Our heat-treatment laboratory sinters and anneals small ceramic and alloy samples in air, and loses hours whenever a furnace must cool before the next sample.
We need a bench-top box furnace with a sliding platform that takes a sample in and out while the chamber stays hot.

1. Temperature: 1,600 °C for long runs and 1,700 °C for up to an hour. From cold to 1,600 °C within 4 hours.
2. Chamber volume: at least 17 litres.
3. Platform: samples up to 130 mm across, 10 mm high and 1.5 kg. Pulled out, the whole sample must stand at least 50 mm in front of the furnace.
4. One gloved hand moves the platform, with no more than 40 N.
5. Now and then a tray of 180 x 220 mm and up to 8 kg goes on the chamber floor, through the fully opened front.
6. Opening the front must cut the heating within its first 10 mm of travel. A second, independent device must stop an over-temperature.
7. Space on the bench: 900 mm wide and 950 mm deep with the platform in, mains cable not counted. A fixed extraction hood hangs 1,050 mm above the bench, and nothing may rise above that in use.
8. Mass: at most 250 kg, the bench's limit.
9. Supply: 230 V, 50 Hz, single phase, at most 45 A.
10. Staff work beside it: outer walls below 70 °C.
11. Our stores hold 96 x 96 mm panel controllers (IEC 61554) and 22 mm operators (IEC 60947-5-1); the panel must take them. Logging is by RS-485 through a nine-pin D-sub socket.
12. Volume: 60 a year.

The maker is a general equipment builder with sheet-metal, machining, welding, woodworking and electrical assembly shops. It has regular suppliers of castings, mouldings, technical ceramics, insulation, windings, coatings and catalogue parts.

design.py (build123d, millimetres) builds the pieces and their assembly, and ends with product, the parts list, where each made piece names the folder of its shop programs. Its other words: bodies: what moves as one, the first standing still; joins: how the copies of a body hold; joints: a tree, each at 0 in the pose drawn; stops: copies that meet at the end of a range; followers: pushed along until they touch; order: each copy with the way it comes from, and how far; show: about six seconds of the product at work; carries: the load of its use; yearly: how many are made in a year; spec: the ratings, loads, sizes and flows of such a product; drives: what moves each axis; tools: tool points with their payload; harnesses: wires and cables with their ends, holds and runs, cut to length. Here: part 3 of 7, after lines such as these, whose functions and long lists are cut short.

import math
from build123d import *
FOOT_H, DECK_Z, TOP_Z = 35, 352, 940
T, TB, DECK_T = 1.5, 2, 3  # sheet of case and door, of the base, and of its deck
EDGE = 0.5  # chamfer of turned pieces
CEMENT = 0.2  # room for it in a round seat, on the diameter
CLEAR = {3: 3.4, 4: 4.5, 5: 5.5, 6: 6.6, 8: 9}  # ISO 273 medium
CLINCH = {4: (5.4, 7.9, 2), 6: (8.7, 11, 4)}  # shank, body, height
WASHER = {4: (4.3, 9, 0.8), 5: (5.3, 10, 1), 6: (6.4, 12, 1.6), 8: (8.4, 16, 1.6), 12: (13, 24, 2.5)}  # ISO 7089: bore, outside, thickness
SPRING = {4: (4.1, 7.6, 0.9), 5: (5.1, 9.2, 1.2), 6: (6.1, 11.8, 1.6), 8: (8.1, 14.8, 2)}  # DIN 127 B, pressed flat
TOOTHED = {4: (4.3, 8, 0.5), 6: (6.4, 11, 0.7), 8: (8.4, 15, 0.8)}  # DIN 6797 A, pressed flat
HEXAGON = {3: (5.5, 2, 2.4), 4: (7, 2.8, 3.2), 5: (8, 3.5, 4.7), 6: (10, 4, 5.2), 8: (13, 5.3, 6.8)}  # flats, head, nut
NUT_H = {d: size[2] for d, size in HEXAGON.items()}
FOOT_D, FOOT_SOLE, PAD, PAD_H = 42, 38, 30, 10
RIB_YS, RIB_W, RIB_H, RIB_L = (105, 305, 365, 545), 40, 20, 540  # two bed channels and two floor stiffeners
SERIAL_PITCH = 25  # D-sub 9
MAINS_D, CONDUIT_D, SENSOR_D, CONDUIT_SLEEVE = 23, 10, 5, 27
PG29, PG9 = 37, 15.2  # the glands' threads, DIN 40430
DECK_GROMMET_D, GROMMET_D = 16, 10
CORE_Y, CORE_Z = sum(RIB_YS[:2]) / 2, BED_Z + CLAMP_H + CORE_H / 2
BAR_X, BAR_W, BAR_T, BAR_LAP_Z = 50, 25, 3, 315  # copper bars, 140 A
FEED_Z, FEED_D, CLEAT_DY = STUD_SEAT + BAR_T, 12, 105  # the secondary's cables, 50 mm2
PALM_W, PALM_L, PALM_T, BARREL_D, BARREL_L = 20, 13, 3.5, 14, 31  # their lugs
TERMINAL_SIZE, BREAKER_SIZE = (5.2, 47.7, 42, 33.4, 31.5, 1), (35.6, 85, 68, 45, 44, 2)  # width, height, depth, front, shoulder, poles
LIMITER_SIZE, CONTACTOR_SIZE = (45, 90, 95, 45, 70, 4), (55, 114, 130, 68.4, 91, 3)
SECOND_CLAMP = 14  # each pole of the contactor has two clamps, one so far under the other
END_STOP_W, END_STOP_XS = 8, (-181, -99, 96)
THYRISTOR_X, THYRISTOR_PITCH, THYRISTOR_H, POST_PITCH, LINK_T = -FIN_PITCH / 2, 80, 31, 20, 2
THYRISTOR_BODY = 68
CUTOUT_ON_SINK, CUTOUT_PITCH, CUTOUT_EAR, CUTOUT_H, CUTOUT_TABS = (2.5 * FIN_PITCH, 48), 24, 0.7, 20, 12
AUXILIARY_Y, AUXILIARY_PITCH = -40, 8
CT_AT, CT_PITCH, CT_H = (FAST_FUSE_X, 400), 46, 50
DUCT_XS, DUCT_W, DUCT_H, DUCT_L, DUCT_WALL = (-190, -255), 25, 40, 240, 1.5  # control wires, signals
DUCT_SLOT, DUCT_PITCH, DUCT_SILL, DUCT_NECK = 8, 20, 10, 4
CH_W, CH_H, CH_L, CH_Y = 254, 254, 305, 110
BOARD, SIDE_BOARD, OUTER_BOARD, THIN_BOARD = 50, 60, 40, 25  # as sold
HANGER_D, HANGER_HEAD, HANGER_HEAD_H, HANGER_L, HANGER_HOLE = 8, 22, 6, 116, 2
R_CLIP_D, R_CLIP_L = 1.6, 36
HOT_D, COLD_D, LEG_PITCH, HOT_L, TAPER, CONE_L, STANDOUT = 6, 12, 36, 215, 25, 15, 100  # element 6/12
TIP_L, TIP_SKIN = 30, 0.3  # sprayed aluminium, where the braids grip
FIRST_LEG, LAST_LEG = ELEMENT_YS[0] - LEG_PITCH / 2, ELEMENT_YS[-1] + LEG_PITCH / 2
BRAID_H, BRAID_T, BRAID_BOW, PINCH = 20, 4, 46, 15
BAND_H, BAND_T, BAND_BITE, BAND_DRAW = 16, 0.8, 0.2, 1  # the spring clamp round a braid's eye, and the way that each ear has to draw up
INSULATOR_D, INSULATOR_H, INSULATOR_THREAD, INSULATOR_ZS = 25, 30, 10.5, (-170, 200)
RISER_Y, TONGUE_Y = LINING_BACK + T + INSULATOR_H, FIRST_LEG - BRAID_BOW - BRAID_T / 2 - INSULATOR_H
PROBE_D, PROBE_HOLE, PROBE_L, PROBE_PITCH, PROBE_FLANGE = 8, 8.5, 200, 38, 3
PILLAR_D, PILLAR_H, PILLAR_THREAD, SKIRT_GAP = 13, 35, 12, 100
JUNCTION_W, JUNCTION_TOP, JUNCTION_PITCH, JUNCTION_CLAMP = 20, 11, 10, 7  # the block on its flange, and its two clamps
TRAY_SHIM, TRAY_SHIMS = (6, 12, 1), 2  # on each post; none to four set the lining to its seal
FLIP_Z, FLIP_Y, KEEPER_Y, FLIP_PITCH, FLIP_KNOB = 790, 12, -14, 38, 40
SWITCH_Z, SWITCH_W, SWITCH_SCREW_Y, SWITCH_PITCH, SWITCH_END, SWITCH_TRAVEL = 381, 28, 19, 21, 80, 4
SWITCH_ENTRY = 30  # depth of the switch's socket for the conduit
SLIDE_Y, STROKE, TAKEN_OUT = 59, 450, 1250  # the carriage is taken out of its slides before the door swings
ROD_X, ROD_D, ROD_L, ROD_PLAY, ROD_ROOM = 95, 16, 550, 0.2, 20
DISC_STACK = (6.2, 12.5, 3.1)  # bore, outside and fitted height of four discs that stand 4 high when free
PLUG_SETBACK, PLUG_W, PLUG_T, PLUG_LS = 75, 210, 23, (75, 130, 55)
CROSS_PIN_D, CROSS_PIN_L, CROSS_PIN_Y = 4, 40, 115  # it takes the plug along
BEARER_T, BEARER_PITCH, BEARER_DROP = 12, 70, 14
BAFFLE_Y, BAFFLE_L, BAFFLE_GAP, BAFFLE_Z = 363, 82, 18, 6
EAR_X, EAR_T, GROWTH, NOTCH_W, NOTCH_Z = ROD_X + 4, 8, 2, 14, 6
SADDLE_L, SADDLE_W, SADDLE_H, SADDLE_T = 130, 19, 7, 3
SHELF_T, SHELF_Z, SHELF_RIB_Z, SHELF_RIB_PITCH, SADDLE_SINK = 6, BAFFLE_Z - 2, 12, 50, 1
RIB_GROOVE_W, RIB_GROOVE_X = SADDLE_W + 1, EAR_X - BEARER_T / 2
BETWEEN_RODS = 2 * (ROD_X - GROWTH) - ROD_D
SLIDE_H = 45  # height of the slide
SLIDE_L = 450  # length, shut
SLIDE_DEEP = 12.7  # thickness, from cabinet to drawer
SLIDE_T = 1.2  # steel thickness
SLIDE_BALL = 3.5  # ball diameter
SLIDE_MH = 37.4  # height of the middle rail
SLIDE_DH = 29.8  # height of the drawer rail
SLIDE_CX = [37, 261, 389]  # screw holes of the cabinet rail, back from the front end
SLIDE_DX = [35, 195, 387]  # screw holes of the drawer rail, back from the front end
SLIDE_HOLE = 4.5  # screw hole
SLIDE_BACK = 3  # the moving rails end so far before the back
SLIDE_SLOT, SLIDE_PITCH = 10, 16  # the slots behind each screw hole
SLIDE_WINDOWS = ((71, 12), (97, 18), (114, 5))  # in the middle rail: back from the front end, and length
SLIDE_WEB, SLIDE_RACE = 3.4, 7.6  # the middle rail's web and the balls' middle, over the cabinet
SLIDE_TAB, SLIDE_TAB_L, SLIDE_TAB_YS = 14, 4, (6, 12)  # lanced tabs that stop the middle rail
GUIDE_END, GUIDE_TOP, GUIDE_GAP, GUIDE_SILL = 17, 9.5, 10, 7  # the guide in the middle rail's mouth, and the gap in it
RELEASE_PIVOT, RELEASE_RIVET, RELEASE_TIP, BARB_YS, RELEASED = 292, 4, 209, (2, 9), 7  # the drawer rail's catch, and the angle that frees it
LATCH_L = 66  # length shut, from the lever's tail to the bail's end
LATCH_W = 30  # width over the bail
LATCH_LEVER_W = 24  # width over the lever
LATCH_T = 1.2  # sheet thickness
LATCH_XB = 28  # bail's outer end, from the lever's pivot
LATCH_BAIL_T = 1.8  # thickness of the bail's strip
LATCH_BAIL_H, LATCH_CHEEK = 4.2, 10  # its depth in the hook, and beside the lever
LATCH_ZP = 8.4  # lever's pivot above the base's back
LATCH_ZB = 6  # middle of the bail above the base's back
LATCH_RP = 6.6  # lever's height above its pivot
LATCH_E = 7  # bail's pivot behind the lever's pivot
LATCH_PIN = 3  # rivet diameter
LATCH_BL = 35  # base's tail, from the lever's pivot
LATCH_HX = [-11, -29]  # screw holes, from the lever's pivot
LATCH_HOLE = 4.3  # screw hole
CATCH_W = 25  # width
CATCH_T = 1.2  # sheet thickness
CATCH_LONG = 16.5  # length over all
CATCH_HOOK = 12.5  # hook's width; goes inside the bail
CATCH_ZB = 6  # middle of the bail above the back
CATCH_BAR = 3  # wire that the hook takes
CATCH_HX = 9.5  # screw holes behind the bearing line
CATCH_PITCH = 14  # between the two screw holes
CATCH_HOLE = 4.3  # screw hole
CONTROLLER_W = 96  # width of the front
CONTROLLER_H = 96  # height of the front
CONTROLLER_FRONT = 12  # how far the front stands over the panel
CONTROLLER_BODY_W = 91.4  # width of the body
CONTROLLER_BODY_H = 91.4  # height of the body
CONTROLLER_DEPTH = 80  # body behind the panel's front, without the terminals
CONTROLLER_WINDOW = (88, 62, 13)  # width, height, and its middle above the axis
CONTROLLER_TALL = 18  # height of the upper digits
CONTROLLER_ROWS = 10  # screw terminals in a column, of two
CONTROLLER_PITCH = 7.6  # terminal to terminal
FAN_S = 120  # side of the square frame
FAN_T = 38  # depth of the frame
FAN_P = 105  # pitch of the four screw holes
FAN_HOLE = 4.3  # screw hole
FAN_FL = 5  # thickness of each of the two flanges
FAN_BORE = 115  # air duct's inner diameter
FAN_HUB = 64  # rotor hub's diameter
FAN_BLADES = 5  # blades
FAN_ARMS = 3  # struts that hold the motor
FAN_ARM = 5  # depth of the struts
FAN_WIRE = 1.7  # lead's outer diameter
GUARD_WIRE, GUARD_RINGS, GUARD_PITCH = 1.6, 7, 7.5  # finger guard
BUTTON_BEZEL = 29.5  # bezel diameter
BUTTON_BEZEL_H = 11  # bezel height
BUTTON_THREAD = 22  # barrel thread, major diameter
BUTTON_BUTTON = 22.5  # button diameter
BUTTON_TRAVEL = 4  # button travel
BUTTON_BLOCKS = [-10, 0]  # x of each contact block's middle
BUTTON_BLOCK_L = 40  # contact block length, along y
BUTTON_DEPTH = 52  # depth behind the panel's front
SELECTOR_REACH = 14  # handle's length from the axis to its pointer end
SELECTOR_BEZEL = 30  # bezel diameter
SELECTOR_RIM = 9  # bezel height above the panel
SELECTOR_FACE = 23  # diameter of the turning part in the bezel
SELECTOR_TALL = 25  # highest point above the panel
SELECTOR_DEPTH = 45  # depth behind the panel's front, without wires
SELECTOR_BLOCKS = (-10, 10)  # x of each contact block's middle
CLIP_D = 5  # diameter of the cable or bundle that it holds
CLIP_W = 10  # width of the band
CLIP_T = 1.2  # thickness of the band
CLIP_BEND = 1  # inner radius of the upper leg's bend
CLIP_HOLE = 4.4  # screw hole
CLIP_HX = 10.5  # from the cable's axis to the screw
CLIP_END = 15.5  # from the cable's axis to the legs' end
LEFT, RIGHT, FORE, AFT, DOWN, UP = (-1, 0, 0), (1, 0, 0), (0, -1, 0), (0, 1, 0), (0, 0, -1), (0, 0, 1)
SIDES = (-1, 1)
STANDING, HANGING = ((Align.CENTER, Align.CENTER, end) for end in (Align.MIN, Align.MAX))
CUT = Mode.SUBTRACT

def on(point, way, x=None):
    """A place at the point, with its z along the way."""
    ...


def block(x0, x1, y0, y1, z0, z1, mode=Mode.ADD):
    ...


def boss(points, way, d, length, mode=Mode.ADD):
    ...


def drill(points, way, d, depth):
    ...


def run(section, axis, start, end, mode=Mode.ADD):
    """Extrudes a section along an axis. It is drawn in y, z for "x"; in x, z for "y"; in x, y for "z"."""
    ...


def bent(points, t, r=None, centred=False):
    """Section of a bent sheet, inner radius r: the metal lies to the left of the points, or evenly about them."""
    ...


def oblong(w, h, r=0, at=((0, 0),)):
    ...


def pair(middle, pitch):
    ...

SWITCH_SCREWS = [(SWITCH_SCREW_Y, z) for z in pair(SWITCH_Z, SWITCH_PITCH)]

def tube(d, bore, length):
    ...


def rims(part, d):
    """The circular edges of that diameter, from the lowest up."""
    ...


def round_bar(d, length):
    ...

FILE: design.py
def make_baffle_shelf():
    ribs = [(0, y) for y in pair(0, SHELF_RIB_PITCH)]  # they key the baffles
    with BuildPart() as shelf:
        run(oblong(BETWEEN_RODS, BAFFLE_L), "z", SHELF_Z - SHELF_T, SHELF_Z)
        run(oblong(BETWEEN_RODS, BEARER_T, at=ribs), "z", SHELF_Z, NOTCH_Z)
        run(oblong(2 * EAR_X, BEARER_T, 2, ribs), "z", NOTCH_Z, SHELF_RIB_Z + SADDLE_SINK)
        run(oblong(SADDLE_L + 2 * GROWTH, BAFFLE_L), "z", SHELF_RIB_Z, SHELF_RIB_Z + SADDLE_SINK, CUT)
    return shelf.part


def make_baffle():
    with BuildPart() as baffle:
        block(BAFFLE_GAP / 2, PLUG_W / 2, -BAFFLE_L / 2, BAFFLE_L / 2, BAFFLE_Z, PLUG_T)
        drill([(ROD_X, -BAFFLE_L / 2, 0)], AFT, ROD_ROOM, BAFFLE_L)
        with BuildSketch():  # grooves for the saddles on the shelf's ribs
            with GridLocations(0, SHELF_RIB_PITCH, 1, 2):
                SlotCenterToCenter(2 * RIB_GROOVE_X, RIB_GROOVE_W)
        extrude(amount=SHELF_RIB_Z + SADDLE_T, mode=CUT)
    return baffle.part


# ======== Standard fasteners
def hexagon(flats):
    with BuildSketch() as section:
        RegularPolygon(flats / 2, 6, major_radius=False)
    return section.sketch


def socket_screw(d, length, head, height, key, edge):
    with BuildPart() as screw:
        Cylinder(head / 2, height, align=STANDING)
        fillet(screw.edges().sort_by(Axis.Z)[-1], edge)
        boss([(0, 0, 0)], DOWN, d, length)
        run(hexagon(key), "z", 0.45 * height, height, CUT)
    return screw.part


def make_cap_screw(d, length):
    return socket_screw(d, length, {3: 5.5, 4: 7, 5: 8.5, 6: 10}[d], d, max(d - 1, 2.5), d / 10)


def make_button_screw(d, length):
    return socket_screw(d, length, {4: 7.6, 6: 10.5}[d], 0.55 * d, {4: 2.5, 6: 4}[d], 0.45 * d)


def make_low_screw(d, length):
    return socket_screw(d, length, *{4: (8, 1.5, 2), 6: (10, 4, 4)}[d], 0.4)


def make_bolt(d, length):
    with BuildPart() as bolt:
        run(hexagon(HEXAGON[d][0]), "z", 0, HEXAGON[d][1])
        boss([(0, 0, 0)], DOWN, d, length)
    return bolt.part


def make_nut(d, flats=None, height=None):
    flats, height = flats or HEXAGON[d][0], height or NUT_H[d]
    with BuildPart() as nut:
        run(hexagon(flats), "z", 0, height)
        drill([(0, 0, 0)], UP, d, height)
    return nut.part


def make_clinch_nut(d):
    shank, body, height = CLINCH[d]
    with BuildPart() as nut:
        boss([(0, 0, 0)], UP, body, height)
        boss([(0, 0, 0)], DOWN, shank, 0.9)
        drill([(0, 0, height)], DOWN, d, height + 1)
    return nut.part


def make_washer(d):
    bore, outside, t = WASHER[d]
    return tube(outside, bore, t)


def make_tray_shim():
    bore, outside, t = TRAY_SHIM
    return tube(outside, bore + 0.1, t)


def make_disc_stack():
    bore, outside, t = DISC_STACK
    return tube(outside, bore, t)


def make_cross_pin():
    with BuildPart() as pin:
        add(round_bar(CROSS_PIN_D, CROSS_PIN_L))
        chamfer(rims(pin, CROSS_PIN_D), CROSS_PIN_D / 10)
    return pin.part


def make_spring_washer(d):
    bore, outside, t = SPRING[d]
    with BuildPart() as washer:
        add(tube(outside, bore, t))
        with Locations(Location((outside / 2, 0, t / 2), (30, 0, 0))):
            Box(outside, 0.4, 4 * t, mode=CUT)
    return washer.part


def make_toothed_washer(d):
    bore, outside, t = TOOTHED[d]
    with BuildPart() as washer:
        with BuildSketch():
            Circle(outside / 2)
            Circle(bore / 2, mode=CUT)
            with PolarLocations(outside / 2, 8):
                Rectangle((outside - bore) / 2, outside / 8, mode=CUT)
        extrude(amount=t)
    return washer.part


def captive(screw, *washers):
    """A screw that comes with its washers on, so that none drops among live parts. The first lies on z = 0."""
    z = 0
    with BuildPart() as sems:
        for ring in washers:
            add(Pos(0, 0, z) * ring)
            z += ring.vertices().sort_by(Axis.Z)[-1].Z
        add(Pos(0, 0, z) * screw)
    return sems.part


def make_r_clip():
    """Its straight leg lies along x, through a roof hanger."""
    grip, loop, bend, y = (HANGER_D + R_CLIP_D) / 2 + 0.05, 2.4 * R_CLIP_D, 2 * R_CLIP_D, 3.2 * R_CLIP_D
    x = math.sqrt((grip + bend) ** 2 - y ** 2)  # the bends beside the pin have their centres at (-x, y) and (x, y)
    back = -x - math.sqrt((bend + loop) ** 2 - (y - loop) ** 2)
    f, g = loop / (loop + bend), grip / (grip + bend)
    tip = R_CLIP_L + back - loop - R_CLIP_D / 2
    with BuildPart() as clip:
        with BuildLine() as wire:
            leg = Line((tip, 0), (back, 0))
            for point in ((back - f * (x + back), loop + f * (y - loop)), (-g * x, g * y), (g * x, g * y), (x + 0.77 * bend, y - 0.64 * bend)):
                leg = TangentArc(leg @ 1, point, tangent=leg % 1)
        with BuildSketch(Plane((tip, 0, 0), z_dir=LEFT)):
            Circle(R_CLIP_D / 2)
        sweep(path=wire.line)
    return clip.part


# ======== Bought units
def make_foot():
    with BuildPart() as foot:
        Cone(FOOT_SOLE / 2, FOOT_D / 2, FOOT_H, align=STANDING)
        fillet(foot.edges().sort_by(Axis.Z)[0], 4)
        boss([(0, 0, FOOT_H)], UP, 8, 16)
    return foot.part


def make_element():
    """The hot zone with its tapers, about the middle of its slot in the roof's upper face."""
    taper = -2 * BOARD - TAPER
    bend = taper - HOT_L + (LEG_PITCH + HOT_D) / 2
    with BuildPart() as element:
        with BuildSketch(Plane.XY.offset(bend)):
            with Locations((0, -LEG_PITCH / 2)):
                Circle(HOT_D / 2)
        revolve(axis=Axis((0, 0, bend), RIGHT), revolution_arc=180)
        boss([(0, y, bend) for y in pair(0, LEG_PITCH)], UP, HOT_D, taper - bend)
        with Locations(*[(0, y, taper) for y in pair(0, LEG_PITCH)]):
            Cone(HOT_D / 2, COLD_D / 2, CONE_L, align=STANDING)
    return element.part


def make_cold_end():
    with BuildPart() as rod:
        add(round_bar(COLD_D, STANDOUT + 2 * BOARD + TAPER - CONE_L))
        add(make_contact_tip(), mode=CUT)
    return rod.part


def make_contact_tip():
    return tube(COLD_D, COLD_D - 2 * TIP_SKIN, TIP_L)


def braid(points, eyes):
    """A doubled braid along the points, looped round an element's tip at each eye (place, way of its tail)."""
    with BuildPart() as strap:
        run(bent(points, BRAID_T, 15, centred=True), "z", -BRAID_H / 2, BRAID_H / 2)
        for (x, y), (u, v, _) in eyes:
            boss([(x, y, -BRAID_H / 2)], UP, COLD_D + BRAID_T, BRAID_H)
            drill([(x, y, -BRAID_H / 2)], UP, COLD_D, BRAID_H)
            drill([(x + u * PINCH - v * BRAID_T, y + v * PINCH - u * BRAID_T, 0)], (v, u, 0), CLEAR[5], 2 * BRAID_T)
    return strap.part


def make_link_braid():
    y = LEG_PITCH / 2
    return braid([(0, -y), (BRAID_BOW, -y), (BRAID_BOW, y), (0, y)], [((0, s * y), RIGHT) for s in SIDES])


def make_cross_braid():
    x = CH_W / 2
    with BuildPart() as strap:
        add(braid([(-x, 0), (-x, -BRAID_BOW), (x, -BRAID_BOW), (x, 0)], [((s * x, 0), FORE) for s in SIDES]))
        drill([(0, -BRAID_BOW - BRAID_T, 0)], AFT, CLEAR[6], 2 * BRAID_T)
    return strap.part


def make_contact_clamp():
    """A spring band round a braid's eye. Its ears stand off the tail, along x, so that the bolt's whole force draws the band tight."""
    r, gap, ear = (COLD_D + BRAID_T) / 2 - BAND_BITE, BRAID_T + 2 * BAND_DRAW, PINCH + 6
    with BuildPart() as clamp:
        for t, bend, mode in ((BAND_T, 1, Mode.ADD), (0, 1 + BAND_T, CUT)):
            with BuildSketch() as keyhole:
                Circle(r + t)
                Rectangle(ear, gap + 2 * t, align=(Align.MIN, Align.CENTER))
                fillet(keyhole.vertices().filter_by(lambda v: 0 < v.X < PINCH), bend)
            extrude(amount=BAND_H / 2, both=True, mode=mode)
        drill([(PINCH, -gap, 0)], AFT, CLEAR[5], 2 * gap)
    return clamp.part


def make_lead_braid():
    x, y = BAR_X - CH_W / 2, RISER_Y - BRAID_T / 2 - LAST_LEG
    with BuildPart() as strap:
        add(braid([(0, 0), (0, y), (x - BAR_W / 2, y)], [((0, 0), AFT)]))
        drill([(x, y - BRAID_T, 0)], AFT, CLEAR[6], 2 * BRAID_T)
    return strap.part


def lug_barrel():
    """Crimped solid on the strands. It stands on the flattened end of its tube."""
    neck = 8
    with BuildPart() as barrel:
        with BuildSketch():
            Rectangle(PALM_T, PALM_W, align=(Align.MIN, Align.CENTER))
        with BuildSketch(Plane((BARREL_D / 2, 0, neck))):
            Circle(BARREL_D / 2)
        loft()
        boss([(BARREL_D / 2, 0, neck)], UP, BARREL_D, BARREL_L - neck)
        drill([(BARREL_D / 2, 0, BARREL_L)], DOWN, FEED_D, 1)
    return barrel.part


STRAIGHT_BARREL, ANGLED_BARREL = on((PALM_L, 0, 0), RIGHT, UP), Pos(PALM_L + PALM_T, 0, 3 * PALM_T)


def cable_lug(palm, barrel):
    with BuildPart() as lug:
        run(bent([(-PALM_W / 2, 0), *palm], PALM_T), "y", -PALM_W / 2, PALM_W / 2)
        fillet(lug.edges().filter_by(Axis.Z).group_by(Axis.X)[0], 6)
        drill([(0, 0, 0)], UP, 8.4, PALM_T)
        add(barrel * lug_barrel())
    return lug.part


def make_straight_lug():
    return cable_lug([(PALM_L, 0)], STRAIGHT_BARREL)


def make_angled_lug():
    x = PALM_L + 2 * PALM_T
    return cable_lug([(x, 0), (x, 3 * PALM_T)], ANGLED_BARREL)


def make_thermocouple():
    """The closed alumina sheath, with the couple in it."""
    with BuildPart() as probe:
        boss([(0, 0, PROBE_FLANGE)], DOWN, PROBE_D, PROBE_L + PROBE_FLANGE)
        fillet(probe.edges().sort_by(Axis.Z)[0], 3.5)
    return probe.part


def make_probe_flange():
    with BuildPart() as flange:
        run(oblong(PROBE_PITCH + 14, JUNCTION_W, 9), "z", 0, PROBE_FLANGE)
        drill([(0, 0, 0)], UP, PROBE_D + CEMENT, PROBE_FLANGE)
        drill([(x, 0, 0) for x in pair(0, PROBE_PITCH)], UP, CLEAR[4], PROBE_FLANGE)
    return flange.part


def make_junction_block():
    rib = JUNCTION_PITCH - JUNCTION_CLAMP - 1
    with BuildPart() as head:
        run(oblong(2 * JUNCTION_PITCH + rib, JUNCTION_W), "z", PROBE_FLANGE, JUNCTION_TOP)
        with Locations((0, 0, JUNCTION_TOP)):
            with GridLocations(JUNCTION_PITCH, 0, 3, 1):
                Box(rib, JUNCTION_W, JUNCTION_CLAMP + 3, align=STANDING)
        chamfer(head.edges().filter_by(Axis.X).group_by(Axis.Z)[-1], 3)
    return head.part


def make_junction_clamps():
    """Each has one screw for a couple's wire and one for the lead's."""
    with BuildPart() as posts:
        with GridLocations(JUNCTION_PITCH, 0, 2, 1):
            with Locations((0, 0, JUNCTION_TOP)):
                Box(JUNCTION_CLAMP, 2 * JUNCTION_CLAMP, JUNCTION_CLAMP, align=STANDING)
            with Locations(*[(0, y, JUNCTION_TOP + JUNCTION_CLAMP + 2) for y in pair(0, JUNCTION_CLAMP)]):
                Cylinder(2.75, 2, align=HANGING)
                Box(JUNCTION_CLAMP, 0.8, 1, align=HANGING, mode=CUT)
            drill([(0, -JUNCTION_CLAMP, JUNCTION_TOP + JUNCTION_CLAMP / 2)], AFT, 3, 2 * JUNCTION_CLAMP)
    return posts.part


def ceramic_post(d, height, screw, tapped):
    with BuildPart() as post:
        Cylinder(d / 2, height, align=STANDING)
        chamfer(rims(post, d), 2 * EDGE)
        drill([(0, 0, 0), (0, 0, height - tapped)], UP, screw, tapped)
    return post.part


def make_insulator():
    return ceramic_post(INSULATOR_D, INSULATOR_H, 6, INSULATOR_THREAD)


def make_pillar():
    return ceramic_post(PILLAR_D, PILLAR_H, 4, PILLAR_THREAD)


def make_din_rail(length):
    with BuildPart() as rail:
        run(bent([(-17.5, 6.5), (-13.5, 6.5), (-13.5, 0), (13.5, 0), (13.5, 6.5), (17.5, 6.5)], 1, 0.5), "x", -length / 2, length / 2)
        drill([(x, 0, 0) for x in pair(0, length - 16)], UP, CLEAR[4], 1)
    return rail.part


def clamp_height(shoulder):
    return 0.55 * shoulder + 5.5


def rail_seat(w):
    block(-w, w, -16, 16, 0, 5.5, CUT)
    block(-w, w, -17.6, 17.6, 4.3, 5.5, CUT)


def make_din_device(w, h, deep, front, shoulder, poles):
    """A device that clips on a 35 mm rail along x, with its terminals at +y and -y."""
    with BuildPart() as case:
        Box(w, h, shoulder + 5.5, align=STANDING)
        Box(w, front, deep + 5.5, align=STANDING)
        rail_seat(w)
        with Locations((0, 0, clamp_height(shoulder))):
            with GridLocations(w / poles, h, poles, 2):
                Box(min(w / 2, 9), 16, 8, mode=CUT)
        with Locations((0, 0, shoulder + 5.5)):
            with GridLocations(w / poles, max(h - 12, (h + front) / 2), poles, 2):
                Cylinder(min(0.3 * w / poles, 3.5), 6, mode=CUT)  # the clamps' screws
    return case.part


def make_rail_terminal():
    with BuildPart() as terminal:
        add(make_din_device(*TERMINAL_SIZE))
        drill([(0, 0, TERMINAL_SIZE[2] + 5.5)], DOWN, 2.5, 16)
    return terminal.part


def make_terminal_bridge():
    pitch, top = TERMINAL_SIZE[0], TERMINAL_SIZE[2] + 5.5
    with BuildPart() as bridge:
        run(oblong(3 * pitch - 1, 4), "z", top, top + 3)
        boss([(k * pitch, 0, top) for k in (-1, 0, 1)], DOWN, 2.5, 15)
    return bridge.part


def make_rail_end_stop():
    with BuildPart() as stop:
        Box(END_STOP_W, 44, 33, align=STANDING)
        chamfer(stop.edges().filter_by(Axis.X).group_by(Axis.Z)[-1], 10)
        rail_seat(END_STOP_W)
        drill([(0, 0, 33)], DOWN, 5, 12)  # the clamp's screw
    return stop.part

def make_wiring_duct():
    """It runs along y. The lid's rims snap into the neck of its fingers."""
    w, neck, top = DUCT_W / 2, DUCT_H - DUCT_WALL - DUCT_NECK, DUCT_H - DUCT_WALL
    with BuildPart() as duct:
        with BuildSketch(Plane.XZ):
            Polygon((0, 0), (w, 0), (w, neck), (w - 2, neck), (w - 2, top - 2), (w - DUCT_WALL, top - 2), (w - 2, top), (w - 2 - DUCT_WALL, top),
                    (w - 2 - DUCT_WALL, neck - 1), (w - DUCT_WALL, neck - 3), (w - DUCT_WALL, DUCT_WALL), (0, DUCT_WALL), align=None)
            mirror(about=Plane.YZ)
        extrude(amount=DUCT_L / 2, both=True)
        with Locations((0, 0, DUCT_SILL)):
            with GridLocations(0, DUCT_PITCH, 1, DUCT_L // DUCT_PITCH - 1):
                Box(DUCT_W, DUCT_SLOT, DUCT_H, align=STANDING, mode=CUT)
        drill([(0, y - CORE_Y, 0) for y in RIB_YS[:2]], UP, CLEAR[4], DUCT_WALL)
    return duct.part


def make_duct_lid():
    w, top = DUCT_W / 2, DUCT_H - DUCT_WALL
    with BuildPart() as lid:
        with BuildSketch(Plane.XZ):
            Polygon((0, top), (w - DUCT_WALL, top), (w - DUCT_WALL, top - 2), (w - 2, top - 2), (w - DUCT_WALL, top - DUCT_NECK), (w, top - DUCT_NECK),
                    (w, DUCT_H), (0, DUCT_H), align=None)
            mirror(about=Plane.YZ)
        extrude(amount=DUCT_L / 2, both=True)
    return lid.part


def make_contactor():
    w, h, _, _, shoulder, poles = CONTACTOR_SIZE
    with BuildPart() as case:
        add(make_din_device(*CONTACTOR_SIZE))
        with Locations((0, 0, clamp_height(shoulder) - SECOND_CLAMP)):
            with GridLocations(w / poles, h, poles, 2):
                Box(9, 16, 8, mode=CUT)
        drill([(AUXILIARY_PITCH * (k - 2.5), AUXILIARY_Y, CONTACTOR_SIZE[4] + 5.5) for k in range(6)], DOWN, 4, 8)  # coil and auxiliary contacts
    return case.part


TOGGLE_PIVOT = 70  # the breaker's toggle, from its back


def make_breaker():
    with BuildPart() as case:
        add(make_din_device(*BREAKER_SIZE))
        block(-15.2, 15.2, -8, 8, TOGGLE_PIVOT - 7, TOGGLE_PIVOT + 7, CUT)
        drill([(-17, 0, TOGGLE_PIVOT)], RIGHT, 3.1, 34)
    return case.part


def make_breaker_toggle():
    with BuildPart() as toggle:
        boss([(-15, 0, 0)], RIGHT, 13, 30)
        boss([(-16.9, 0, 0)], RIGHT, 3, 33.8)
        run(oblong(5, 14, 1, [(0, 7)]), "x", -15, 15)
        run(oblong(8, 7, 2, [(0, 14)]), "x", -17, 17)
    return toggle.part


def make_thyristor_module():
    with BuildPart() as module:
        Box(20, 92, 6, align=STANDING)
        Box(20, THYRISTOR_BODY, THYRISTOR_H - 3, align=STANDING)
        boss([(0, k * POST_PITCH, THYRISTOR_H) for k in (-1, 0, 1)], DOWN, 10, 3)
        drill([(0, k * POST_PITCH, THYRISTOR_H) for k in (-1, 0, 1)], DOWN, 5, 11)
        drill([(0, y, 0) for y in pair(0, THYRISTOR_PITCH)], UP, CLEAR[5], 6)
    return module.part


def make_thermostat():
    """A snap disc in its cap, with the bracket's ears along y and the two tabs along x."""
    with BuildPart() as thermostat:
        with BuildSketch():
            SlotCenterToCenter(CUTOUT_PITCH, 8, rotation=90)
        extrude(amount=CUTOUT_EAR)
        boss([(0, 0, 0)], UP, 17, 2)
        boss([(0, 0, 0)], UP, 15, 11)
        run(oblong(0.8, 6.3, at=[(x, 0) for x in pair(0, CUTOUT_TABS)]), "z", 11, CUTOUT_H)
        drill([(0, y, 0) for y in pair(0, CUTOUT_PITCH)], UP, CLEAR[3], CUTOUT_EAR)
    return thermostat.part


def make_current_transformer():
    with BuildPart() as ct:
        run(oblong(CT_PITCH + 10, 18, 3), "z", 0, 3)
        run(oblong(34, CT_H, 6, [(0, CT_H / 2)]), "y", -9, 9)
        drill([(0, -9, CT_H - 17)], AFT, 14, 18)
        drill([(x, 0, 0) for x in pair(0, CT_PITCH)], UP, CLEAR[4], 3)
    return ct.part


def make_gland(thread, flats, height, cable):
    """Body and dome nut, drawn tight on the cable."""
    with BuildPart() as gland:
        boss([(0, 0, 0)], UP, flats - 1, height)
        fillet(gland.edges().sort_by(Axis.Z)[-1], (flats - cable) / 2 - 1.5)
        run(hexagon(flats), "z", 1, 0.2 * height)
        run(hexagon(flats), "z", 0.28 * height, 0.68 * height)
        boss([(0, 0, 0)], DOWN, thread, 10)
        drill([(0, 0, -10)], UP, cable, height + 10)
    return gland.part


def make_conduit_gland():
    """A tapered sleeve; the conduit is pushed through it."""
    with BuildPart() as gland:
        Cone(CONDUIT_D / 2 + 4.5, CONDUIT_D / 2 + 2.5, CONDUIT_SLEEVE, align=STANDING)
        fillet(gland.edges().sort_by(Axis.Z)[-1], 1)
        boss([(0, 0, 0)], DOWN, PG9, 10)
        drill([(0, 0, -10)], UP, CONDUIT_D, CONDUIT_SLEEVE + 10)
    return gland.part


def make_grommet(panel, hole=GROMMET_D, bore=SENSOR_D):
    with BuildPart() as grommet:
        boss([(0, 0, 0)], UP, hole + 4, 2.5)
        boss([(0, 0, -panel)], DOWN, hole + 3, 1.2)  # the lip that is pushed through
        fillet(grommet.edges().filter_by(GeomType.CIRCLE).sort_by(Axis.Z)[::3], 1)
        boss([(0, 0, 0)], DOWN, hole, panel)
        drill([(0, 0, 2.5)], DOWN, bore, panel + 4)
    return grommet.part


def make_clip_band():
    r, b = CLIP_D / 2 + CLIP_T / 2, CLIP_BEND + CLIP_T / 2  # to the middle of the band: the loop, the upper leg's bend
    zl, zu = r + CLIP_T / 2, 1.5 * CLIP_T + 0.2
    fall = math.asin((zl - zu - b) / (r + b))
    xb = (r + b) * math.cos(fall)
    deg = math.degrees(fall)
    with BuildPart() as band:
        with BuildLine(Plane.XZ) as path:
            Line((CLIP_END, CLIP_T / 2), (0, CLIP_T / 2))
            CenterArc((0, zl), r, -90, -270 - deg)
            CenterArc((xb, zu + b), b, 180 - deg, 90 + deg)
            Line((xb, zu), (CLIP_END, zu))
        with BuildSketch(Plane(origin=(CLIP_END, 0, CLIP_T / 2), x_dir=(0, 1, 0), z_dir=(-1, 0, 0))):
            Rectangle(CLIP_W, CLIP_T)
        sweep(path=path.line)
        with Locations((CLIP_HX, 0)):
            Cylinder(CLIP_HOLE / 2, 10, mode=CUT)
        fillet(band.edges().filter_by(Axis.Z).group_by(Axis.X)[-1], 0.4 * CLIP_W)  # the legs' rounded ends
    return band.part


def make_serial_socket():
    with BuildPart() as socket:
        run(oblong(31, 12.5, 1.5), "z", 0, 1)
        run(oblong(19, 11, 2), "z", -9, 0)
        with BuildSketch(Plane.XY.offset(1)) as shell:
            Polygon((-7.2, -4), (7.2, -4), (8.6, 4), (-8.6, 4), align=None)
            fillet(shell.vertices(), 2)
        extrude(amount=6)
        drill([(2.77 * k / 2, 1.42 * (-1) ** k, 7) for k in range(-4, 5)], DOWN, 1.1, 5)
        drill([(x, 0, 0) for x in pair(0, SERIAL_PITCH)], UP, 3.2, 1)
    return socket.part


def make_jack_screw():
    with BuildPart() as screw:
        run(hexagon(4.8), "z", 0, 5)
        boss([(0, 0, 0)], DOWN, 3, 7)
        drill([(0, 0, 5)], DOWN, 2.8, 4)
    return screw.part


def make_door_switch():
    x = -SWITCH_W / 2
    with BuildPart() as switch:
        run(oblong(SWITCH_W, SWITCH_W, 2, [(x, 0)]), "y", 12, SWITCH_END - 12)
        boss([(x, 12, 0)], FORE, 14, 8)
        boss([(x, SWITCH_END, 0)], FORE, 16, 12)
        drill([(x, 4, 0)], AFT, 7.1, 10)
        drill([(x, SWITCH_END, 0)], FORE, CONDUIT_D, SWITCH_ENTRY)
        drill([(0, y, z - SWITCH_Z) for y, z in SWITCH_SCREWS], LEFT, 4.2, SWITCH_W)
    return switch.part


def make_switch_plunger():
    with BuildPart() as plunger:
        boss([(0, 0, 0)], AFT, 7, 17)
        fillet(plunger.edges().sort_by(Axis.Y)[0], 2)
    return plunger.part


def flip_plate(width, corner):
    """The flip latch lies on z = 0 with its bar along +x; y is up."""
    with BuildPart() as plate:
        run(oblong(width, FLIP_PITCH + 14, corner), "z", 0, 2)
        drill([(0, y, 0) for y in pair(0, FLIP_PITCH)], UP, CLEAR[4], 2)
    return plate.part


def make_flip_base():
    with BuildPart() as base:
        add(flip_plate(24, 4))
        boss([(0, 0, 2)], UP, 12, 2.4)
        boss([(0, 0, 2)], UP, 6, 6)
        boss([(0, 0, 7.1)], UP, 10, 2)  # the rivet's head
        block(-9, -4, -12, -9, 2, 7)  # the open bar lies on this lug
    return base.part


def make_flip_bar():
    with BuildPart() as bar:
        with BuildSketch(Plane.XY.offset(4.5)):
            SlotCenterPoint((24, 0), (0, 0), 18)
            Circle(3.05, mode=CUT)
        extrude(amount=2.5)
        boss([(FLIP_KNOB, 0, 7)], UP, 7, 11)  # the knob drops in front of the keeper's hook as soon as the door touches its seal
        fillet(bar.edges().sort_by(Axis.Z)[-1], 2)
    return bar.part


def make_flip_keeper():
    with BuildPart() as keeper:
        add(flip_plate(18, 8))
        run(bent([(-9, 2), (-9, 8), (8, 8)], 2, 0.5), "x", -7, 7)
    return keeper.part


def make_controller_window():
    with BuildPart() as window:
        run(oblong(*CONTROLLER_WINDOW[:2], at=[(0, CONTROLLER_WINDOW[2])]), "z", CONTROLLER_FRONT - 0.6, CONTROLLER_FRONT - 0.2)
    return window.part


def slide_channel(height, web, lip, turned, back, front):
    low = min(web, lip)
    with BuildPart() as rail:
        with BuildSketch(Plane.YZ.offset(back)):
            with Locations((0, low)):
                Rectangle(height, abs(lip - web), align=(Align.CENTER, Align.MIN))
            with Locations((0, low + (SLIDE_T if web < lip else -SLIDE_T))):
                Rectangle(height - 2 * SLIDE_T - 2 * turned, abs(lip - web), align=(Align.CENTER, Align.MIN), mode=CUT)
            with Locations((0, (web + lip) / 2)):
                Rectangle(height - 2 * SLIDE_T, abs(lip - web) - 2 * SLIDE_T, mode=CUT)  # the edges turn in over the balls
        extrude(amount=front - back)
        fillet(rail.edges().filter_by(Axis.X).group_by(Axis.Z)[0 if web < lip else -1], SLIDE_T)
    return rail.part


def ball_rows(outer, inner, start, length, play=0, mode=Mode.ADD):
    boss([(-start, s * (outer + inner - 2 * SLIDE_T) / 4, SLIDE_RACE) for s in SIDES], LEFT, SLIDE_BALL + play, length, mode)


def setting_slots(holes):
    """Behind each screw hole, one slot to set the height and one to set the depth."""
    with BuildSketch() as slots:
        with Locations(*[Location((-x - k * SLIDE_PITCH, 0), 90 * k) for x in holes for k in (1, 2)]):
            SlotOverall(SLIDE_SLOT, SLIDE_HOLE)
    return slots.sketch


def make_slide_cabinet_rail():
    with BuildPart() as rail:
        add(slide_channel(SLIDE_H, 0, SLIDE_DEEP - 1.8, 1.5, -SLIDE_L, 0))
        ball_rows(SLIDE_H, SLIDE_MH, 0, SLIDE_L, 0.1, CUT)
        block(-SLIDE_L, SLIDE_T - SLIDE_L, -SLIDE_H / 6, SLIDE_H / 6, 0, SLIDE_DEEP - 3)  # the stop at the back
        block(-SLIDE_TAB, SLIDE_TAB_L - SLIDE_TAB, *SLIDE_TAB_YS, 0, SLIDE_WEB - 0.3)
        drill([(-x, 0, 0) for x in SLIDE_CX], UP, SLIDE_HOLE, SLIDE_T)
        run(setting_slots(SLIDE_CX), "z", 0, SLIDE_T, CUT)
    return rail.part


def make_slide_middle_rail():
    cage, tab = 0.44 * SLIDE_L, -SLIDE_TAB - STROKE / 2
    with BuildPart() as rail:
        add(slide_channel(SLIDE_MH, SLIDE_WEB, SLIDE_DEEP - 1.4, 1.5, SLIDE_BACK - SLIDE_L, -1))
        drill([(-x, 0, SLIDE_WEB) for x in SLIDE_CX], UP, 10, SLIDE_T)  # lets the cabinet's screws through
        for x, length in SLIDE_WINDOWS:
            run(oblong(length, 12, 2, [(-x, 0)]), "z", SLIDE_WEB, SLIDE_WEB + SLIDE_T, CUT)
        block(tab - SLIDE_TAB_L, tab, *SLIDE_TAB_YS, SLIDE_T + 0.3, SLIDE_WEB)
        ball_rows(SLIDE_H, SLIDE_MH, SLIDE_L - 20 - cage, cage)
        ball_rows(SLIDE_MH, SLIDE_DH, 20, cage)
    return rail.part


def make_slide_drawer_rail():
    lip = 5.2
    with BuildPart() as rail:
        add(slide_channel(SLIDE_DH, SLIDE_DEEP, lip, 0, SLIDE_BACK - SLIDE_L, 0))
        ball_rows(SLIDE_MH, SLIDE_DH, 0, SLIDE_L, 0.1, CUT)
        block(0, SLIDE_T, -8, 8, lip, SLIDE_DEEP)  # the tab at the front
        boss([(-RELEASE_PIVOT, 0, SLIDE_DEEP)], DOWN, RELEASE_RIVET, SLIDE_DEEP - GUIDE_TOP)
        boss([(-RELEASE_PIVOT, 0, GUIDE_TOP + 0.1)], DOWN, RELEASE_RIVET + 3, 1)  # the head of the catch's rivet
        drill([(-x, 0, SLIDE_DEEP) for x in SLIDE_DX], DOWN, SLIDE_HOLE, SLIDE_T)
        run(setting_slots(SLIDE_DX), "z", SLIDE_DEEP - SLIDE_T, SLIDE_DEEP, CUT)
    return rail.part


def make_slide_guide():
    """At the front of the middle rail: it leads the drawer rail in, and stops that rail's catch."""
    y = SLIDE_DH / 2 - SLIDE_T - 0.3
    with BuildPart() as guide:
        block(-GUIDE_END, -1, -y, y, SLIDE_WEB + SLIDE_T, GUIDE_TOP)
        chamfer(guide.edges().filter_by(Axis.Z).group_by(Axis.X)[-1], 3)
        block(-GUIDE_END, 0, -GUIDE_GAP / 2, GUIDE_GAP / 2, GUIDE_SILL, GUIDE_TOP, CUT)
    return guide.part


def make_slide_catch():
    """A sprung lever in the drawer rail. Its barb ends the stroke; pressed aside, or pushed in on its ramp, it passes the guide's gap."""
    low, high, flange = GUIDE_TOP + 0.2, SLIDE_DEEP - SLIDE_T - 0.1, SLIDE_DH / 2 - SLIDE_T
    barb, (inner, outer) = -GUIDE_END - STROKE / 2, BARB_YS
    with BuildPart() as lever:
        with BuildSketch(Plane.XY.offset(low)):
            Polygon((-RELEASE_PIVOT, -6), (barb - 16, inner), (-RELEASE_TIP, inner), (-RELEASE_TIP, flange), (-RELEASE_TIP - 8, flange), (barb, outer), (-RELEASE_PIVOT, 6), align=None)
            with Locations((-RELEASE_PIVOT, 0)):
                Circle(6)
                Circle(RELEASE_RIVET / 2 + 0.05, mode=CUT)
        extrude(amount=high - low)
        with BuildSketch(Plane.XY.offset(high)):
            Polygon((barb, inner), (barb - 0.8, outer), (barb - 3, outer), (barb - 16, inner + 1), (barb - 16, inner), align=None)
        extrude(amount=GUIDE_SILL + 0.4 - high)
    return lever.part


def make_slide_buffer():
    """Pushed over the stop at the back."""
    with BuildPart() as buffer:
        block(-SLIDE_L - 1.5, SLIDE_BACK - SLIDE_L, -10, 10, SLIDE_T, SLIDE_DEEP - 0.2)
        block(-SLIDE_L, SLIDE_T - SLIDE_L, -SLIDE_H / 6, SLIDE_H / 6, 0, SLIDE_DEEP - 3, CUT)
    return buffer.part


def make_latch_base():
    y, ear = LATCH_LEVER_W / 2 - LATCH_T - 0.15, LATCH_RP - LATCH_T - 0.3
    with BuildPart() as base:
        block(-LATCH_BL, ear, -y, y, 0, LATCH_T)
        fillet(base.edges().filter_by(Axis.Z).group_by(Axis.X)[0], 5)
        with BuildSketch(Plane.XZ):  # two ears, bent up, carry the pivot
            with Locations((0, LATCH_ZP)):
                Circle(ear)
                Rectangle(2 * ear, LATCH_ZP, align=(Align.CENTER, Align.MAX))
        extrude(amount=y, both=True)
        block(-ear, ear, LATCH_T - y, y - LATCH_T, LATCH_T, LATCH_ZP + ear, CUT)
        drill([(x, 0, 0) for x in LATCH_HX], UP, LATCH_HOLE, LATCH_T)
        for s in SIDES:  # the rivet and its heads
            boss([(0, 0, LATCH_ZP)], (0, s, 0), LATCH_PIN, LATCH_LEVER_W / 2 + 0.1)
            boss([(0, s * (LATCH_LEVER_W / 2 + 0.1), LATCH_ZP)], (0, s, 0), 1.6 * LATCH_PIN, 0.6)
    return base.part


def make_latch_lever():
    y, top, tail = LATCH_LEVER_W / 2, LATCH_ZP + LATCH_RP, LATCH_XB - LATCH_L
    with BuildPart() as lever:
        with BuildSketch(Plane.XZ):  # the flanges, deep at the pivots
            with Locations((0, LATCH_ZP)):
                Circle(LATCH_RP)
            with Locations((-LATCH_E, LATCH_ZB)):
                Circle(LATCH_PIN / 2 + LATCH_T)
            with Locations((0.72 * tail, top - LATCH_T)):
                Circle(LATCH_T)
            make_hull()
        extrude(amount=y, both=True)
        block(tail, 0, LATCH_T - y, y - LATCH_T, 0, top - LATCH_T, CUT)
        block(0, LATCH_XB, LATCH_T - y, y - LATCH_T, 0, top + LATCH_T, CUT)
        with BuildSketch(Plane.XZ):  # the finger tab, bent up a little
            Polygon((0.7 * tail, top - LATCH_T), (0.85 * tail, top - LATCH_T), (tail, top + LATCH_T), (tail, top + 2 * LATCH_T), (0.85 * tail, top), (0.7 * tail, top), align=None)
        extrude(amount=y, both=True)
        drill([(tail - y + 3, 0, 0)], UP, 2 * y, top + 2 * LATCH_T)  # the hollow for the finger
        drill([(0, -y, LATCH_ZP), (-LATCH_E, -y, LATCH_ZB)], AFT, LATCH_PIN + 0.1, 2 * y)
    return lever.part


def make_latch_bail():
    y, back = LATCH_W / 2, -LATCH_E - LATCH_CHEEK / 2
    edge = ((-LATCH_E, LATCH_CHEEK / 2), (LATCH_XB / 3, LATCH_CHEEK / 2), (LATCH_XB - 3 * LATCH_BAIL_T, LATCH_BAIL_H / 2), (LATCH_XB, LATCH_BAIL_H / 2))
    with BuildPart() as bail:
        run(bent([(back, -y), (LATCH_XB, -y), (LATCH_XB, y), (back, y)], LATCH_BAIL_T), "z", 0, 2 * LATCH_ZB)
        with BuildSketch(Plane((0, 0, LATCH_ZB), RIGHT, FORE)):
            Polygon(*[(x, s * z) for s in SIDES for x, z in edge[::-s]], align=None)
            with Locations((-LATCH_E, 0)):
                Circle(LATCH_CHEEK / 2)
        extrude(amount=y, both=True, mode=Mode.INTERSECT)
        for s in SIDES:  # riveted through the lever's flanges
            boss([(-LATCH_E, s * y, LATCH_ZB)], (0, -s, 0), LATCH_PIN, y - LATCH_LEVER_W / 2 + LATCH_T)
    return bail.part


def make_catch_plate():
    rear = CATCH_LONG - CATCH_T
    top = CATCH_ZB + 0.75 * CATCH_BAR  # where the hook starts to curl over the bail
    with BuildPart() as plate:
        with Locations(((rear + 0.2) / 2, 0, CATCH_T / 2)):
            Box(rear - 0.2, CATCH_W, CATCH_T)
        fillet(plate.edges().filter_by(Axis.Z), 1.5 * CATCH_T)
        with BuildSketch(Plane.XZ):  # the hook, bent up from the plate
            with Locations((-CATCH_T / 2, top / 2 + CATCH_T / 2)):
                Rectangle(CATCH_T, top - CATCH_T)
            with Locations((0, CATCH_T)):
                Circle(CATCH_T)
            with Locations((CATCH_BAR, top)):
                Circle(CATCH_BAR + CATCH_T)
                Circle(CATCH_BAR, mode=CUT)
            with Locations((CATCH_BAR + 50, top)):
                Rectangle(100, 6 * CATCH_BAR, mode=CUT)
            with Locations((CATCH_BAR / 2, top - 1.5 * CATCH_BAR)):
                Rectangle(CATCH_BAR, 3 * CATCH_BAR, mode=CUT)
            with Locations((CATCH_T, CATCH_T / 2)):
                Rectangle(2 * CATCH_T, CATCH_T)
        extrude(amount=CATCH_HOOK / 2, both=True)
        with Locations((CATCH_HX, -CATCH_PITCH / 2, CATCH_T), (CATCH_HX, CATCH_PITCH / 2, CATCH_T)):
            Hole(CATCH_HOLE / 2)
    return plate.part


def make_controller_case():
    with BuildPart() as case:
        with Locations((0, 0, CONTROLLER_FRONT / 2)):
            Box(CONTROLLER_W, CONTROLLER_H, CONTROLLER_FRONT)
        chamfer(case.edges().group_by(Axis.Z)[-1], 1.5)
        with Locations((0, CONTROLLER_WINDOW[2], CONTROLLER_FRONT)):
            Box(*CONTROLLER_WINDOW[:2], 1.2, mode=CUT)
        with BuildSketch(Plane.XY.offset(CONTROLLER_FRONT)):
            with Locations((0, -0.3 * CONTROLLER_H)):
                with GridLocations(0.22 * CONTROLLER_W, 0, 4, 1):
                    SlotOverall(15, 10)  # keys: set, shift, down, up
        extrude(amount=1.2)
        fillet(case.edges().group_by(Axis.Z)[-1], 0.8)
        with Locations((0, 0, -CONTROLLER_DEPTH / 2)):
            Box(CONTROLLER_BODY_W, CONTROLLER_BODY_H, CONTROLLER_DEPTH)
        for side in (-1, 1):
            with Locations((side * (CONTROLLER_BODY_W / 2 - 5), 0, -CONTROLLER_DEPTH)):
                Box(10, CONTROLLER_ROWS * CONTROLLER_PITCH, 10, mode=CUT)
                with GridLocations(0, CONTROLLER_PITCH, 1, CONTROLLER_ROWS + 1):
                    Box(10, 0.9, 10)  # ribs between the terminals
        with Locations((0, 0, -CONTROLLER_DEPTH - 5)):
            Box(CONTROLLER_BODY_W, CONTROLLER_BODY_H, 10, mode=CUT)
    return case.part


def make_controller_clamp():
    with BuildPart() as clamp:
        with Locations((0, 0, -TB - 5)):
            Box(CONTROLLER_BODY_W + 3.4, CONTROLLER_BODY_H + 3.4, 10)
        with Locations((0, 0, -TB - 19)):
            Box(0.5 * CONTROLLER_BODY_W, CONTROLLER_BODY_H + 2.8, 18)  # tongues that catch on the body
        with Locations((0, 0, -TB - 15)):
            Box(CONTROLLER_BODY_W + 0.2, CONTROLLER_BODY_H + 0.2, 40, mode=CUT)
    return clamp.part


def make_controller_digits():
    with BuildPart() as digits:
        for tall, middle in ((CONTROLLER_TALL, (0, 28)), (0.7 * CONTROLLER_TALL, (9, 7))):  # measured above, wanted below
            bar, wide, step = 0.13 * tall, 0.65 * tall, 0.95 * tall
            with BuildSketch(Plane.XY.offset(CONTROLLER_FRONT - 0.2)):
                with Locations(middle):
                    with GridLocations(step, (tall - bar) / 2, 4, 3):
                        Rectangle(wide - 2 * bar - 0.2, bar)
                    for side in (-1, 1):
                        with Locations((side * (wide - bar) / 2, 0)):
                            with GridLocations(step, tall / 2, 4, 2):
                                Rectangle(bar, tall / 2 - 0.3)
            extrude(amount=0.2)
    return digits.part


def make_controller_terminals():
    with BuildPart() as terminals:
        with Locations((0, 0, -CONTROLLER_DEPTH + 4.5)):
            with GridLocations(CONTROLLER_BODY_W - 9, CONTROLLER_PITCH, 2, CONTROLLER_ROWS):
                Box(7, CONTROLLER_PITCH - 1.2, 1)
        with Locations((0, 0, -CONTROLLER_DEPTH + 3)):
            with GridLocations(CONTROLLER_BODY_W - 9, CONTROLLER_PITCH, 2, CONTROLLER_ROWS):
                Cylinder(2.5, 2)
        with Locations((0, 0, -CONTROLLER_DEPTH + 2)):
            with GridLocations(CONTROLLER_BODY_W - 9, CONTROLLER_PITCH, 2, CONTROLLER_ROWS):
                Box(5, 0.8, 1.6, mode=CUT)
    return terminals.part


def make_fan_frame():
    with BuildPart() as frame:
        with BuildSketch(Plane.XY, Plane.XY.offset(FAN_T - FAN_FL)):
            RectangleRounded(FAN_S, FAN_S, (FAN_S - FAN_P) * 0.42)
        extrude(amount=FAN_FL)
        with BuildSketch():  # a rib round each screw hole joins the flanges
            for turn in (-45, 45):
                SlotCenterToCenter(FAN_P * math.sqrt(2), 2 * FAN_HOLE, rotation=turn)
        extrude(amount=FAN_T)
        with Locations((0, 0, FAN_T / 2)):
            Cylinder(FAN_S / 2 - 0.2, FAN_T)
            Cylinder(FAN_BORE / 2, FAN_T, mode=CUT)
        with Locations((0, 0, FAN_ARM / 2)):
            Cylinder(FAN_HUB / 2, FAN_ARM)  # motor's base, with the circuit board inside
        reach = (FAN_BORE + 1 - FAN_HUB) / 2 + 1
        for k in range(FAN_ARMS):
            with Locations(Location((0, 0, 0), (0, 0, 360 / FAN_ARMS * k - 90)) * Location((FAN_HUB / 2 - 1 + reach / 2, 0, FAN_ARM / 2))):
                Box(reach, 2 * FAN_WIRE + 1.4, FAN_ARM)
        with Locations(*[(x, y, FAN_T / 2) for x in (-FAN_P / 2, FAN_P / 2) for y in (-FAN_P / 2, FAN_P / 2)]):
            Cylinder(FAN_HOLE / 2, FAN_T, mode=CUT)
        with Locations((0, -FAN_HUB / 2 + 1 - FAN_S / 2, FAN_WIRE / 2)):
            Box(2 * FAN_WIRE + 0.1, FAN_S, FAN_WIRE + 0.1, mode=CUT)  # the leads' channel, out through the flange
    return frame.part


def make_fan_rotor():
    low, high = FAN_ARM + 0.4, FAN_T - 0.5
    tall, tip = high - low - 0.8, FAN_BORE / 2 - 0.012 * FAN_S - 0.1
    with BuildPart() as blade:
        for r, lean in ((FAN_HUB / 2 - 0.6, 48), (tip + 2, 28)):
            c, s = math.cos(math.radians(lean)), math.sin(math.radians(lean))
            half = tall / s / 2 * 0.94
            with BuildSketch(Plane((r, 0, (low + high) / 2), (0, c, s), (1, 0, 0))):
                with BuildLine():
                    ThreePointArc((-half, 0), (0, half * 0.14 + 0.5 + FAN_S / 150), (half, 0))
                    ThreePointArc((half, 0), (0, half * 0.14), (-half, 0))
                make_face()
        loft()
        with Locations((0, 0, (low + high) / 2)):
            Cylinder(tip, high - low, mode=Mode.INTERSECT)
    with BuildPart() as rotor:
        with Locations((0, 0, (low + high) / 2)):
            Cylinder(FAN_HUB / 2, high - low)
        fillet(rotor.edges().group_by(Axis.Z)[-1], FAN_HUB * 0.04)
        for k in range(FAN_BLADES):
            add(blade.part.rotate(Axis.Z, 360 / FAN_BLADES * k))
    return rotor.part


def make_fan_guard():
    with BuildPart() as guard:
        with BuildSketch():
            for turn in (-45, 45):
                Rectangle(FAN_P * math.sqrt(2), 2 * GUARD_WIRE, rotation=turn)
            with GridLocations(FAN_P, FAN_P, 2, 2):
                Circle(CLEAR[4] / 2 + GUARD_WIRE)
                Circle(CLEAR[4] / 2, mode=CUT)
        extrude(amount=GUARD_WIRE)
        with Locations((0, 0, 1.25 * GUARD_WIRE)):
            for k in range(GUARD_RINGS):
                Torus(FAN_BORE / 2 - k * GUARD_PITCH, GUARD_WIRE / 2)
    return guard.part


def make_button_barrel():
    with BuildPart() as barrel:
        with Locations((0, 0, BUTTON_BEZEL_H / 2)):
            Cylinder(BUTTON_BEZEL / 2, BUTTON_BEZEL_H)
        chamfer(barrel.edges().sort_by(Axis.Z)[-1], 2.2)
        with Locations((0, 0, -9)):
            Cylinder(BUTTON_THREAD / 2, 18)
        with Locations((0, 0, 1)):
            Cylinder(BUTTON_BUTTON / 2 + 0.15, 20, align=STANDING, mode=CUT)
        with Locations((0, BUTTON_THREAD / 2, -0.8)):
            Box(3, 2.4, 1.6)  # key for the notch in the panel
    return barrel.part


def make_button_button():
    with BuildPart() as button:
        with Locations((0, 0, 1.2 + BUTTON_TRAVEL)):
            Cylinder(BUTTON_BUTTON / 2, BUTTON_BEZEL_H - 1.2 - BUTTON_TRAVEL, align=STANDING)
        fillet(button.edges().sort_by(Axis.Z)[-1], 0.8)
    return button.part


def make_button_nut():
    with BuildPart() as nut:
        with BuildSketch(Plane.XY.offset(-TB)):
            Circle(14)
            with PolarLocations(14, 12):
                Circle(1, mode=CUT)  # grips for the ring spanner
            Circle(BUTTON_THREAD / 2 + 0.05, mode=CUT)
        extrude(amount=-5)
    return nut.part


def make_button_blocks():
    with BuildPart() as blocks:
        with BuildSketch(Plane.XY.offset(-14)):
            RectangleRounded(30, BUTTON_BLOCK_L, 2)  # collar that clips on the barrel
        extrude(amount=-10)
        with Locations((0, 0, -14)):
            Cylinder(BUTTON_THREAD / 2 + 0.05, 8, mode=CUT)
        with Locations(*[(x, 0, -12 - BUTTON_DEPTH / 2) for x in BUTTON_BLOCKS]):
            Box(9.6, BUTTON_BLOCK_L - 2, BUTTON_DEPTH - 24)
        with Locations(*[(x, s * (BUTTON_BLOCK_L / 2 - 6), -BUTTON_DEPTH) for x in BUTTON_BLOCKS for s in (-1, 1)]):
            Cylinder(3.3, 8, mode=CUT)  # terminal screws
        with Locations(*[(x, s * (BUTTON_BLOCK_L / 2 - 6), -BUTTON_DEPTH + 3) for x in BUTTON_BLOCKS for s in (-1, 1)]):
            Cylinder(2.8, 2.4)
            Box(6, 0.8, 1.2, align=HANGING, mode=CUT)
    return blocks.part


def make_selector_head():
    with BuildPart() as head:
        with Locations((0, 0, SELECTOR_RIM / 2)):
            Cylinder(SELECTOR_BEZEL / 2, SELECTOR_RIM)
        chamfer(head.edges().group_by(Axis.Z)[-1], 1.5)
        with Locations((0, 0, -8)):
            Cylinder(11, 16)  # M22 barrel through the panel
        with Locations((0, 11.5, -0.4 * TB)):
            Box(3, 2.4, 0.8 * TB)  # lug that sits in the hole's notch
        with Locations((0, 0, SELECTOR_RIM / 2 + 1)):
            Cylinder(SELECTOR_FACE / 2 + 0.15, SELECTOR_RIM - 2, mode=CUT)  # pocket for the turning part
        with Locations((0, 0, -9)):
            Cylinder(8, 14, mode=CUT)
    return head.part


def make_selector_nut():
    with BuildPart() as nut:
        with Locations((0, 0, -TB - 2.5)):
            Cylinder(14.3, 5)
            Cylinder(11, 5, mode=CUT)
            with PolarLocations(14.6, 12):
                Cylinder(1.2, 5, mode=CUT)  # grips for the ring spanner
    return nut.part


def make_selector_handle():
    with BuildPart() as handle:
        with Locations((0, 0, SELECTOR_RIM / 2 + 1.25)):
            Cylinder(SELECTOR_FACE / 2, SELECTOR_RIM - 1.5)
        with BuildSketch(Plane.XY.offset(SELECTOR_RIM + 0.3)):
            with Locations((0, (SELECTOR_REACH - 13) / 2)):
                RectangleRounded(8, SELECTOR_REACH + 13, 3.5)
        extrude(amount=SELECTOR_TALL - SELECTOR_RIM - 0.3, taper=3)
        fillet(handle.edges().group_by(Axis.Z)[-1], 0.8)
        with Locations((0, SELECTOR_REACH / 2 + 1, SELECTOR_TALL)):
            Box(1.6, SELECTOR_REACH - 5, 1, mode=CUT)  # the pointer
    return handle.part


def make_selector_contacts():
    deep = SELECTOR_DEPTH - 20
    with BuildPart() as contacts:
        with Locations((0, 0, -16)):
            Box(30, 34, 8)  # carrier, clamped on the barrel
        with Locations((0, 0, -14)):
            Cylinder(11.05, 4, mode=CUT)
        with Locations(*[(x, 0, -20 - deep / 2) for x in SELECTOR_BLOCKS]):
            Box(9.8, 40, deep)
        with Locations(*[(x, 0, -SELECTOR_DEPTH) for x in SELECTOR_BLOCKS]):
            with GridLocations(0, 30, 1, 2):
                Cylinder(3.3, 8, mode=CUT)
        with Locations(*[(x, 0, -SELECTOR_DEPTH + 3) for x in SELECTOR_BLOCKS]):
            with GridLocations(0, 30, 1, 2):
                Cylinder(2.9, 2)  # terminal screws
                with Locations((0, 0, -1)):
                    Box(5, 0.8, 1.2, mode=CUT)
        with Locations(*[(x, 0, -SELECTOR_DEPTH + 8) for x in SELECTOR_BLOCKS]):
            with GridLocations(0, 40, 1, 2):
                Box(5, 8, 4, mode=CUT)  # wire entries
    return contacts.part
